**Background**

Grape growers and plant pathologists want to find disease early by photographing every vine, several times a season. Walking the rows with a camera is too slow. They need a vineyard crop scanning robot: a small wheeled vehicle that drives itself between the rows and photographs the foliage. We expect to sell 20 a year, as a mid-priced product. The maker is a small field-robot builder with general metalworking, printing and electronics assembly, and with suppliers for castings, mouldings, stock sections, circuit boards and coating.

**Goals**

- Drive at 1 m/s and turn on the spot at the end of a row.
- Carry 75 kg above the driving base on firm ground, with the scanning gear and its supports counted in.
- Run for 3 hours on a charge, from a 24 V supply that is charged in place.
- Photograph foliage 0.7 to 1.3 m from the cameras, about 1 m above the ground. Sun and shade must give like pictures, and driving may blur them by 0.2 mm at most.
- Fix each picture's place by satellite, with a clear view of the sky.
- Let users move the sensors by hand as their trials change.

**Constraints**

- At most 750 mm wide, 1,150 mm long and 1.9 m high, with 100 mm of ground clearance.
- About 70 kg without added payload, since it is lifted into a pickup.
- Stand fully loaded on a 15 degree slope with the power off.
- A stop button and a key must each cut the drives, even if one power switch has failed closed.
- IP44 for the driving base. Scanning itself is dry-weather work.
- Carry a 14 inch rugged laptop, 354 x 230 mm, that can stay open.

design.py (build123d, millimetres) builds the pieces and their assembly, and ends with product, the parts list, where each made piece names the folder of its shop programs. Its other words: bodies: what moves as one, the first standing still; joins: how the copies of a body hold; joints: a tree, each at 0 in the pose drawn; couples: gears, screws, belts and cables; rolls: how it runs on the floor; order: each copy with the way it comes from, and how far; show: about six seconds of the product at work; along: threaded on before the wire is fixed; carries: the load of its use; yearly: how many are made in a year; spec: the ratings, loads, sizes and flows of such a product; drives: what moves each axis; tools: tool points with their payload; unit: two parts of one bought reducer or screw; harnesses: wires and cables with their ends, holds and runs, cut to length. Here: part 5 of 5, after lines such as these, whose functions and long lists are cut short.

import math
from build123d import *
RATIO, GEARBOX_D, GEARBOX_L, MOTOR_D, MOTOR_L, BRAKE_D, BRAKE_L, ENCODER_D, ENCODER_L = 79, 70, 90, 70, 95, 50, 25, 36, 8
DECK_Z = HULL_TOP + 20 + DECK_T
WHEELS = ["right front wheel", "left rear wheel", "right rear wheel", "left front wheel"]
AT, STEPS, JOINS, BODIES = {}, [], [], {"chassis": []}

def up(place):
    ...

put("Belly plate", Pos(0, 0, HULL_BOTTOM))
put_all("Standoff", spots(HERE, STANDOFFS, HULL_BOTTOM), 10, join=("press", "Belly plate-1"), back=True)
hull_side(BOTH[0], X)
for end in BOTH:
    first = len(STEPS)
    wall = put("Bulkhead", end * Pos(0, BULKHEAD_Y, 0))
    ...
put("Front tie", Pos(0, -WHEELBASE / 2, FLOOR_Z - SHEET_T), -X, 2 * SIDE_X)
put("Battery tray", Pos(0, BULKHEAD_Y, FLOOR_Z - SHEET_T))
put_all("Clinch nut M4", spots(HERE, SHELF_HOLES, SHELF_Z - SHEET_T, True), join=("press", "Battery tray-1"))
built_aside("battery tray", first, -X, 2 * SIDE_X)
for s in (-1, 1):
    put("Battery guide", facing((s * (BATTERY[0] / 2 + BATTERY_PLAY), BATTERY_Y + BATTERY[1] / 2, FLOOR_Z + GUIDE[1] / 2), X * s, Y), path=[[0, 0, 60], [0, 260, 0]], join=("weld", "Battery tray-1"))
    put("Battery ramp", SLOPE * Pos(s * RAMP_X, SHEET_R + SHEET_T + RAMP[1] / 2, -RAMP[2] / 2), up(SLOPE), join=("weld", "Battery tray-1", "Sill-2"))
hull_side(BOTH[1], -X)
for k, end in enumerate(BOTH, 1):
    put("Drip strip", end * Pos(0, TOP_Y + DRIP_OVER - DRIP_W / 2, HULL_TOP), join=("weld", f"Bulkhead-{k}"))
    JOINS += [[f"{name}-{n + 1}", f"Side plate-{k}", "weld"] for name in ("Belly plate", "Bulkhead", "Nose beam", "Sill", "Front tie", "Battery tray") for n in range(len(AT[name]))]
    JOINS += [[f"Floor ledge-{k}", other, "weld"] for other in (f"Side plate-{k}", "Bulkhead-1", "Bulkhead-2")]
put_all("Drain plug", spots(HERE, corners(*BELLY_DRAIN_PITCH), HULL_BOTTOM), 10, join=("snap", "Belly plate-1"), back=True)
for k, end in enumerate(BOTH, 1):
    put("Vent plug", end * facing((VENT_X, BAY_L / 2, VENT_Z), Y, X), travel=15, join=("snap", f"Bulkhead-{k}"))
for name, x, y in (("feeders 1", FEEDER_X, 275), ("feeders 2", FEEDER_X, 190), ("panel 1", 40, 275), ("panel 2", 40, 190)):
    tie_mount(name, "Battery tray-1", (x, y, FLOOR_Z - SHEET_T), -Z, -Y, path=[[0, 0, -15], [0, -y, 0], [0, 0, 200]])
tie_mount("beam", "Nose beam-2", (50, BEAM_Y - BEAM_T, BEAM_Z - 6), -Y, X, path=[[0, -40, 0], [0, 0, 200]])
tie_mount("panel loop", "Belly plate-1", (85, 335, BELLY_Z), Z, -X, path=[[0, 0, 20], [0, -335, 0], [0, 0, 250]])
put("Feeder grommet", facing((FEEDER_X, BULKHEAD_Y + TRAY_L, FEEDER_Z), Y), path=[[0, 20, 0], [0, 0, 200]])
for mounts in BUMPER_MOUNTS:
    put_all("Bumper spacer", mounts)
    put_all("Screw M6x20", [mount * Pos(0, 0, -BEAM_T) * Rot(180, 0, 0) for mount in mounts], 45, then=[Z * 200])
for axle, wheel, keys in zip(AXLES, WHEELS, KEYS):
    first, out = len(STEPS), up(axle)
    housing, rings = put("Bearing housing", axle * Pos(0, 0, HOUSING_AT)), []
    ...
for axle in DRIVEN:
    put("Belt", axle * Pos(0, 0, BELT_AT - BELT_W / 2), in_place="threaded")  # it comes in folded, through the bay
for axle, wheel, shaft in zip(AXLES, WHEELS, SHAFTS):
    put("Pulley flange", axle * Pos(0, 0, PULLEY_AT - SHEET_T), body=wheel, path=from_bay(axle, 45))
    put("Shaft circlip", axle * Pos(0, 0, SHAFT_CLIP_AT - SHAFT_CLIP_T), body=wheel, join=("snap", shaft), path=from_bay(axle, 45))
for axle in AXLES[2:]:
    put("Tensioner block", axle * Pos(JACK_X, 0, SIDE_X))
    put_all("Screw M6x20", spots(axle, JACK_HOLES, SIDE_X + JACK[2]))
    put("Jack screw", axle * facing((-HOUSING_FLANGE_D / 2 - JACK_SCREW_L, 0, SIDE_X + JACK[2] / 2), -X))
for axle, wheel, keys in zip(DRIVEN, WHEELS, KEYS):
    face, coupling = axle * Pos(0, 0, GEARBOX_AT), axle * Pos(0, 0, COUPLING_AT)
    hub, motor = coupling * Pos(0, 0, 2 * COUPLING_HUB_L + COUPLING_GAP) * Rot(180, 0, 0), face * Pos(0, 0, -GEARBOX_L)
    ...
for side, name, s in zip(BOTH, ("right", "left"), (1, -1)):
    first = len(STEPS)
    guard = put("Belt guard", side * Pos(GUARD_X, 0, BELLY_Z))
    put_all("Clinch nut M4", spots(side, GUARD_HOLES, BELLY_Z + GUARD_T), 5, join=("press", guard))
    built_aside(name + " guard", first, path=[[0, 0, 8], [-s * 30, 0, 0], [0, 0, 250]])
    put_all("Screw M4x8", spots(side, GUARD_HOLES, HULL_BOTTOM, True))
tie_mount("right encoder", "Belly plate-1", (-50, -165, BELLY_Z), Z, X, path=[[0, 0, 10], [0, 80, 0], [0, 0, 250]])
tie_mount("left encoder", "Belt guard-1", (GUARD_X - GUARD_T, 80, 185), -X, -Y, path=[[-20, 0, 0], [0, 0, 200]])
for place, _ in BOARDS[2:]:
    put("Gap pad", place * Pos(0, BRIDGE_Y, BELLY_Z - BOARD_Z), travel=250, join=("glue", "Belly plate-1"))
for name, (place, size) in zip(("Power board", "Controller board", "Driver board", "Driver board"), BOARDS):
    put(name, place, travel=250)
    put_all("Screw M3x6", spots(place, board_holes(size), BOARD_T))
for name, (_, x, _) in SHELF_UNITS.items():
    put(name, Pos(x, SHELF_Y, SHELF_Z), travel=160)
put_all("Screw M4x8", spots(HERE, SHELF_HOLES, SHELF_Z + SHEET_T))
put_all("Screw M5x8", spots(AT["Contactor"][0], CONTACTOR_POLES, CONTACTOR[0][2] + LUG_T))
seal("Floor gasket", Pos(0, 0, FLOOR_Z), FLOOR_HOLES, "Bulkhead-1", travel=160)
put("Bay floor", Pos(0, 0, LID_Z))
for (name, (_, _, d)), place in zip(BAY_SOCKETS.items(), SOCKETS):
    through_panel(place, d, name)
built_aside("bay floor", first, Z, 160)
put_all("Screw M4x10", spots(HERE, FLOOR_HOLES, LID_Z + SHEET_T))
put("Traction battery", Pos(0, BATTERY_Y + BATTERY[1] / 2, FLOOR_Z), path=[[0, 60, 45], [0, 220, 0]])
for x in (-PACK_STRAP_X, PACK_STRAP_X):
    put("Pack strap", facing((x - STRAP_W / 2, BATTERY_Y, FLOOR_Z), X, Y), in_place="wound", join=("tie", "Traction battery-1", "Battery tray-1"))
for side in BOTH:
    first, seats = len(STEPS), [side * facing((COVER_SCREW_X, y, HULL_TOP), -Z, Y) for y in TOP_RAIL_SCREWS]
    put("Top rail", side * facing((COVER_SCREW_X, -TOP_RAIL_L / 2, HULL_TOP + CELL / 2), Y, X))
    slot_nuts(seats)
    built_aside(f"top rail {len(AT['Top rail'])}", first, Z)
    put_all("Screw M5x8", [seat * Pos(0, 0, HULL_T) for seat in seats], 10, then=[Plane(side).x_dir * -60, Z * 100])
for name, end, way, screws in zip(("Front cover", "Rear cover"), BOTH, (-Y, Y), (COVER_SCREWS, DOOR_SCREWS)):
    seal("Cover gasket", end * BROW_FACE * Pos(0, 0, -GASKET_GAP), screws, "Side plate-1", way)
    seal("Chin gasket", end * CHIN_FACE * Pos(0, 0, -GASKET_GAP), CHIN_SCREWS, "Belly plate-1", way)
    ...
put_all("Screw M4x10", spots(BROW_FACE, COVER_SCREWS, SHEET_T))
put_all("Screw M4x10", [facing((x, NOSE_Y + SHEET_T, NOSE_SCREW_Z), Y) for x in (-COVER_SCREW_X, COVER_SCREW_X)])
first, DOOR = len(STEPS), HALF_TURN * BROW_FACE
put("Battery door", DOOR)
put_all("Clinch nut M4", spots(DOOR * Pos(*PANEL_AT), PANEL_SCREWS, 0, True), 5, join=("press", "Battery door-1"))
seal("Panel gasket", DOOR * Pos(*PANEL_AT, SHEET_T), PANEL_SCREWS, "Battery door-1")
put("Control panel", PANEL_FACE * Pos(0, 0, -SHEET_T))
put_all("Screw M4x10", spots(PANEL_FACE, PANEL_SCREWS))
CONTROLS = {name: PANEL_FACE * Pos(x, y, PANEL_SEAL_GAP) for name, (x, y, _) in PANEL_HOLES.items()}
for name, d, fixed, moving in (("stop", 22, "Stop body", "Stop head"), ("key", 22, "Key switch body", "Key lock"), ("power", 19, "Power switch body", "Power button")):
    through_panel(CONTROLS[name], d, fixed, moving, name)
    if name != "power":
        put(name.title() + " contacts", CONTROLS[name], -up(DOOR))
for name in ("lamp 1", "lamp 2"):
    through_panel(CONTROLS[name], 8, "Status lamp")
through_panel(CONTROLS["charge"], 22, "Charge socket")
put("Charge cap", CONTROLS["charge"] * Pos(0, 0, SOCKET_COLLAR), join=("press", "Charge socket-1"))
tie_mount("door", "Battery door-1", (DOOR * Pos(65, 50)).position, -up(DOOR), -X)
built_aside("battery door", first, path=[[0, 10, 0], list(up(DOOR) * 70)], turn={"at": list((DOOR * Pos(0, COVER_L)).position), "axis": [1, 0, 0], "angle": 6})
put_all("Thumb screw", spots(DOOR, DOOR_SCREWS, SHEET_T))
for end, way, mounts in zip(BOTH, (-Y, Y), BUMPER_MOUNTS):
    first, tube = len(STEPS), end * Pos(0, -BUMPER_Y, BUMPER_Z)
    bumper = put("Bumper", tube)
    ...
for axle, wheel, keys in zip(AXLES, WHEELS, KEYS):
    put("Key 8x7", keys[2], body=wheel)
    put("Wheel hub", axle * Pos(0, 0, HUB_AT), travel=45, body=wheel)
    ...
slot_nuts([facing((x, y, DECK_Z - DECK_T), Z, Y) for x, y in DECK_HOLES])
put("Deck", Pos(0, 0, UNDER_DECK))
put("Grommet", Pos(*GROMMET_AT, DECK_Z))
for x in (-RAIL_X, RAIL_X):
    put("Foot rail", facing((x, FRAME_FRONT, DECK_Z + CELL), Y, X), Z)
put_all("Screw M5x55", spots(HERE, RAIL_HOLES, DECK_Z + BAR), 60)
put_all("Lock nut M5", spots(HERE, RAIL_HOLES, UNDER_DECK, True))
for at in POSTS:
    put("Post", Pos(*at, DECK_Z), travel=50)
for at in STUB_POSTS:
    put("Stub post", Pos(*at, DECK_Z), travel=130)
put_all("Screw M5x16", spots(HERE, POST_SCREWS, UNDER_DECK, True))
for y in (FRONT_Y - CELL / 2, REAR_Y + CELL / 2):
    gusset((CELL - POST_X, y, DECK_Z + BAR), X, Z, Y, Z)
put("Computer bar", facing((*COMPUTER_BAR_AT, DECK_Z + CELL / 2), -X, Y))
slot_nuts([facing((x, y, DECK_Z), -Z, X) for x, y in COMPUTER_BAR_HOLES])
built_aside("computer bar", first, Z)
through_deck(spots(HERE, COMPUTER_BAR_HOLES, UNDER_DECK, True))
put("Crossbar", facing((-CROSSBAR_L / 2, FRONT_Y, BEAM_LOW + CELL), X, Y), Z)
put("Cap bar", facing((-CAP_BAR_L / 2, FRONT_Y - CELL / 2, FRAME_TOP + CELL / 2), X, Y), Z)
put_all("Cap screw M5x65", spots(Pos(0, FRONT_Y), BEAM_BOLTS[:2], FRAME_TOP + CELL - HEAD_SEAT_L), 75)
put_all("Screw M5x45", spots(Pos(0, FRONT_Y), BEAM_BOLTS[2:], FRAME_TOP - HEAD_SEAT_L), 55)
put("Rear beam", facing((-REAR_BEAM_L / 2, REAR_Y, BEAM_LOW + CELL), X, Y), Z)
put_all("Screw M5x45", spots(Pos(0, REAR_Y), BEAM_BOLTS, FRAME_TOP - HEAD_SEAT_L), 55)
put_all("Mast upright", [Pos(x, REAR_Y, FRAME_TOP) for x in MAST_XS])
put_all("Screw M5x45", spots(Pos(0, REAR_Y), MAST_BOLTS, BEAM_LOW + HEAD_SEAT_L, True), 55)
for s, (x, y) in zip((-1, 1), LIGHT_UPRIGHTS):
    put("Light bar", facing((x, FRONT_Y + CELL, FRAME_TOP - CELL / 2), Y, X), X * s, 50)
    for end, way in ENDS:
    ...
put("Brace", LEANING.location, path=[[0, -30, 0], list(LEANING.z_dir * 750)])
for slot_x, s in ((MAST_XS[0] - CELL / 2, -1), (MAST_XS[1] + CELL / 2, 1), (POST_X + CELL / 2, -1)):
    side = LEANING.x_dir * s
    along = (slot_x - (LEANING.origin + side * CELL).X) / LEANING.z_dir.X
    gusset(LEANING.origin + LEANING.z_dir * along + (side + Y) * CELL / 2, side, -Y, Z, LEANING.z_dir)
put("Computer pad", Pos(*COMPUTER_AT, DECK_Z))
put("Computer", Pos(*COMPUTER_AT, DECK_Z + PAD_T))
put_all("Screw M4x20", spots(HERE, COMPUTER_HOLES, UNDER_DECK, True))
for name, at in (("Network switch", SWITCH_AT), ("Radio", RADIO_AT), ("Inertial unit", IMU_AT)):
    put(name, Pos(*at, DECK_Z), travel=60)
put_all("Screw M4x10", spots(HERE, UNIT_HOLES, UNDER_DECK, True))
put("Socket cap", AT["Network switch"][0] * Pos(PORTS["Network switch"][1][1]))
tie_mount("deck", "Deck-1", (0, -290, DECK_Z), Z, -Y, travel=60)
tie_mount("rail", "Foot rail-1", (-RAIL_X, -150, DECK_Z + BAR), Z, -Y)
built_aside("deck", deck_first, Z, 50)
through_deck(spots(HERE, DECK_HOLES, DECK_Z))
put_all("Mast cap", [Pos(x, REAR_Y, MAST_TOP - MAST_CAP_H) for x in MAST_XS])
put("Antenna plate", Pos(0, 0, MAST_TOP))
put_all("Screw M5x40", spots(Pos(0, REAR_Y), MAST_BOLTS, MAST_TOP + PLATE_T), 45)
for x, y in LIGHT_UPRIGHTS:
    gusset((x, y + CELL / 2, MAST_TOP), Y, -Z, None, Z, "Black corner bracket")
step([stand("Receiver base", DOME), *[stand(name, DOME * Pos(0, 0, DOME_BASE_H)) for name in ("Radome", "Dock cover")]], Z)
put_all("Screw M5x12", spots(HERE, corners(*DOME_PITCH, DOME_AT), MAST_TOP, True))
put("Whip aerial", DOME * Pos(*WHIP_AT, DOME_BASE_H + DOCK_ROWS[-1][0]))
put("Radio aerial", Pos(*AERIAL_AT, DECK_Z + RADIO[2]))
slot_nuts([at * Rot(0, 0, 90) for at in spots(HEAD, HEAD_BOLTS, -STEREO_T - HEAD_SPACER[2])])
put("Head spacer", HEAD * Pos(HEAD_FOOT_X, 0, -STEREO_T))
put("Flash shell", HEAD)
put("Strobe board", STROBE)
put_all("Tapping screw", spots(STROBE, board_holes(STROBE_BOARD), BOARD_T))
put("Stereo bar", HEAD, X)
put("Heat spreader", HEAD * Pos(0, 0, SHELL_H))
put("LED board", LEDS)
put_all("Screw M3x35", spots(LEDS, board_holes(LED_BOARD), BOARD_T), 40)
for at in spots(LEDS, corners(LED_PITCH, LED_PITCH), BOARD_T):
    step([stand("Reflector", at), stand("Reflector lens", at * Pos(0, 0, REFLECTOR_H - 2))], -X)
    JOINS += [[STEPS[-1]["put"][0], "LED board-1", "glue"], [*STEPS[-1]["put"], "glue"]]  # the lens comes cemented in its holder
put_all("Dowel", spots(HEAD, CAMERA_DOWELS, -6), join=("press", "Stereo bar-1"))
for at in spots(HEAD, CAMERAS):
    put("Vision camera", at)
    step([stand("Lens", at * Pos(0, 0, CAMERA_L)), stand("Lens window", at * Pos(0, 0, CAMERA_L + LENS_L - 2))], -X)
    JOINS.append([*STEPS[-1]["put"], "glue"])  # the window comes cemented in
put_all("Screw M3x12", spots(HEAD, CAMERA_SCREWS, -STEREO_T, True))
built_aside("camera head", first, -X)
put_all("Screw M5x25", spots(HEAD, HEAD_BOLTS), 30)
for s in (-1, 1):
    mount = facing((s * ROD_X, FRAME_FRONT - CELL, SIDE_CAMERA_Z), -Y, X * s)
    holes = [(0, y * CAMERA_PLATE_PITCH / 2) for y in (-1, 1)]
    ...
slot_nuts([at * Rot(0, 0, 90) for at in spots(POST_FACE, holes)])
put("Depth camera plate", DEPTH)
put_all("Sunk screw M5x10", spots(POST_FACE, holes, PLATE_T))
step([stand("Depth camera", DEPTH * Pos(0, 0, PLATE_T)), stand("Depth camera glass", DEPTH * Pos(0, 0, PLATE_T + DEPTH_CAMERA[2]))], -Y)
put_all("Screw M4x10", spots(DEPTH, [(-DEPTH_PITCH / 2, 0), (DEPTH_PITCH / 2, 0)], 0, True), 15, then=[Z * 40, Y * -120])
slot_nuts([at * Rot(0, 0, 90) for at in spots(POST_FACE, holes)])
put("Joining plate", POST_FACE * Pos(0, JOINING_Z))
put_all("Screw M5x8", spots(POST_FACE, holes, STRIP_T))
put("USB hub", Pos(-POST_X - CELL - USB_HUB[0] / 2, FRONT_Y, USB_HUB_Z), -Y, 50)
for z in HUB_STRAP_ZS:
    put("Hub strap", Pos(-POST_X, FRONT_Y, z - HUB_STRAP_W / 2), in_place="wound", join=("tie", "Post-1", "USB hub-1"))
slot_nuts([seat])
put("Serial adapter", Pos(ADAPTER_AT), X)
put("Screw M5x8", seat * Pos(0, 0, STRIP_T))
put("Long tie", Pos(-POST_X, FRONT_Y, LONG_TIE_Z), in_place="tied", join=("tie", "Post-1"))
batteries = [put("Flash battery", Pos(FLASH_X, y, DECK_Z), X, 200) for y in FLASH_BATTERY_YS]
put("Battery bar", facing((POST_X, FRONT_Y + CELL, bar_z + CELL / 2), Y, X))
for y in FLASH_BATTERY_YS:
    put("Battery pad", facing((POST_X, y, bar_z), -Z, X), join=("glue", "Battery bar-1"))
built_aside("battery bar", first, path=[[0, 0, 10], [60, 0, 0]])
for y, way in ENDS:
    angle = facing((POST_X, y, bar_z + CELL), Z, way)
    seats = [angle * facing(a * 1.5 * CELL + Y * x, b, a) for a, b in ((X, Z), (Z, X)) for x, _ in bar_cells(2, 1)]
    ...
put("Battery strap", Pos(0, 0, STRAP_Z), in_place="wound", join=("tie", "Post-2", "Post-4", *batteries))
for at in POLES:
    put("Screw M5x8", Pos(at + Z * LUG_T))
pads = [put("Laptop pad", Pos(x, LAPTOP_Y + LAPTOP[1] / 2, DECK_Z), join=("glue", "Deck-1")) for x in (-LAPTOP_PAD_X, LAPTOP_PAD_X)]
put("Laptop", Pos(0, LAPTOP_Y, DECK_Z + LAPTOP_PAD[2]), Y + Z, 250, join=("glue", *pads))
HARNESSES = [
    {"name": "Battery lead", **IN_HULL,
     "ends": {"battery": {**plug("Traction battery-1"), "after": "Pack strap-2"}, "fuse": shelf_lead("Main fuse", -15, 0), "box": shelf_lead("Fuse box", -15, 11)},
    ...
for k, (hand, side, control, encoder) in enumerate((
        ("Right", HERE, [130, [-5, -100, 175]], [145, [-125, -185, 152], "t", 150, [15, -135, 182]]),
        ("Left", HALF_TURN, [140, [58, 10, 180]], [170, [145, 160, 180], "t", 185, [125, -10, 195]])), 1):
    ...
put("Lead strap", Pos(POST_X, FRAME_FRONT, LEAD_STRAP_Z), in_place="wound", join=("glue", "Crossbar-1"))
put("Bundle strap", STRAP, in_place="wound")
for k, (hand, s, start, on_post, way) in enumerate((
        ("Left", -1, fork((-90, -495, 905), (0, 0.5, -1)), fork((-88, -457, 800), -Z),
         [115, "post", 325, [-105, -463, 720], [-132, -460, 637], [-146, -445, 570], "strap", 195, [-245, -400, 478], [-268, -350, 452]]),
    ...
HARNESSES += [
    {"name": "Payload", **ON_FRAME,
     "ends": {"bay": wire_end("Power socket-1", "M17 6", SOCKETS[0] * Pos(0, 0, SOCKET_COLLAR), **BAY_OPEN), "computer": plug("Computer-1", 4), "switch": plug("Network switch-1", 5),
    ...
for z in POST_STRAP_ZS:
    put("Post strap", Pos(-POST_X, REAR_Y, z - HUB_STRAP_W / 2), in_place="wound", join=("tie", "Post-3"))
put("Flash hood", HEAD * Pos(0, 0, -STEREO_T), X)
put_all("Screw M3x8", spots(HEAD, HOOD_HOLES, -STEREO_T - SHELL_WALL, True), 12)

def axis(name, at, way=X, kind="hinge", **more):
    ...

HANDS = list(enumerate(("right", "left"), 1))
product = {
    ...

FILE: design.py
    "joints": [
        *[axis(wheel, at.position) for wheel, at in zip(WHEELS, AT["Bearing housing"])],
        *[axis(f"{hand} armature", AT["Motor armature"][k - 1].position) for k, hand in HANDS],
        axis("stop", CONTROLS["stop"].position, -up(DOOR), "slide", range=[0, 5], holds_by=["Stop head-1", "Stop body-1"]),
        axis("key", CONTROLS["key"].position, up(DOOR), range=[-90, 0], holds_by=["Key lock-1", "Key switch body-1"]),
        axis("power", CONTROLS["power"].position, -up(DOOR), "slide", range=[0, 2.5], holds_by=["Power button-1", "Power switch body-1"]),
    ],

    "couples": [
        *[{"follows": WHEELS[k + 1], "drive": WHEELS[k - 1], "between": [f"Pulley-{k + 2}", f"Pulley-{k}"], "belt": f"Belt-{k}"} for k, _ in HANDS],
        *[{"follows": f"{hand} armature", "drive": WHEELS[k - 1], "ratio": RATIO, "between": [f"Motor armature-{k}", f"Gearbox output-{k}"], "unit": True} for k, hand in HANDS],
    ],
    # The drivers slow it through the motors; each brake falls in on stop, key or loss of power
    "drives": [{"joint": WHEELS[k - 1], "by": [f"Motor stator-{k}", f"Motor armature-{k}"], "rated": 40, "peak": 100, "speed": 348, "brake": True} for k, _ in HANDS],
    "rolls": {"along": [0, -1, 0], "wheels": [[wheel, f"Tyre-{k}"] for k, wheel in enumerate(WHEELS, 1)], "driven_by": WHEELS[0]},
    "tools": [{"on": "Deck-1", "at": [0, 0, DECK_Z], "payload_kg": 75}],  # the base's rating, of which deck, frame and gear take over a quarter
    "carries": [{"on": ["Top rail-1", "Top rail-2"], "newtons": 750}],
    "harnesses": HARNESSES,
    "order": STEPS,
    "show": [
        {"move": {WHEELS[0]: 200, WHEELS[1]: 200}, "seconds": 1.4},
        {"light": True, "seconds": 0.5},
        {"move": {WHEELS[0]: 400, WHEELS[1]: 400}, "seconds": 1.4},
        {"light": True, "seconds": 0.5},
        {"move": {WHEELS[0]: 0, WHEELS[1]: 0}, "seconds": 2.2},
    ],
    "spec": {
        "grams": 70000,
        "size": [670, 990, None], "volts": 24, "ip": 44, "run_hours": 3,  # size and IP44 are the base's; the frame's gear stands in the open
        "loads": [{"joint": wheel, "newton_metres": 100} for wheel in WHEELS[:2]],
    },
}
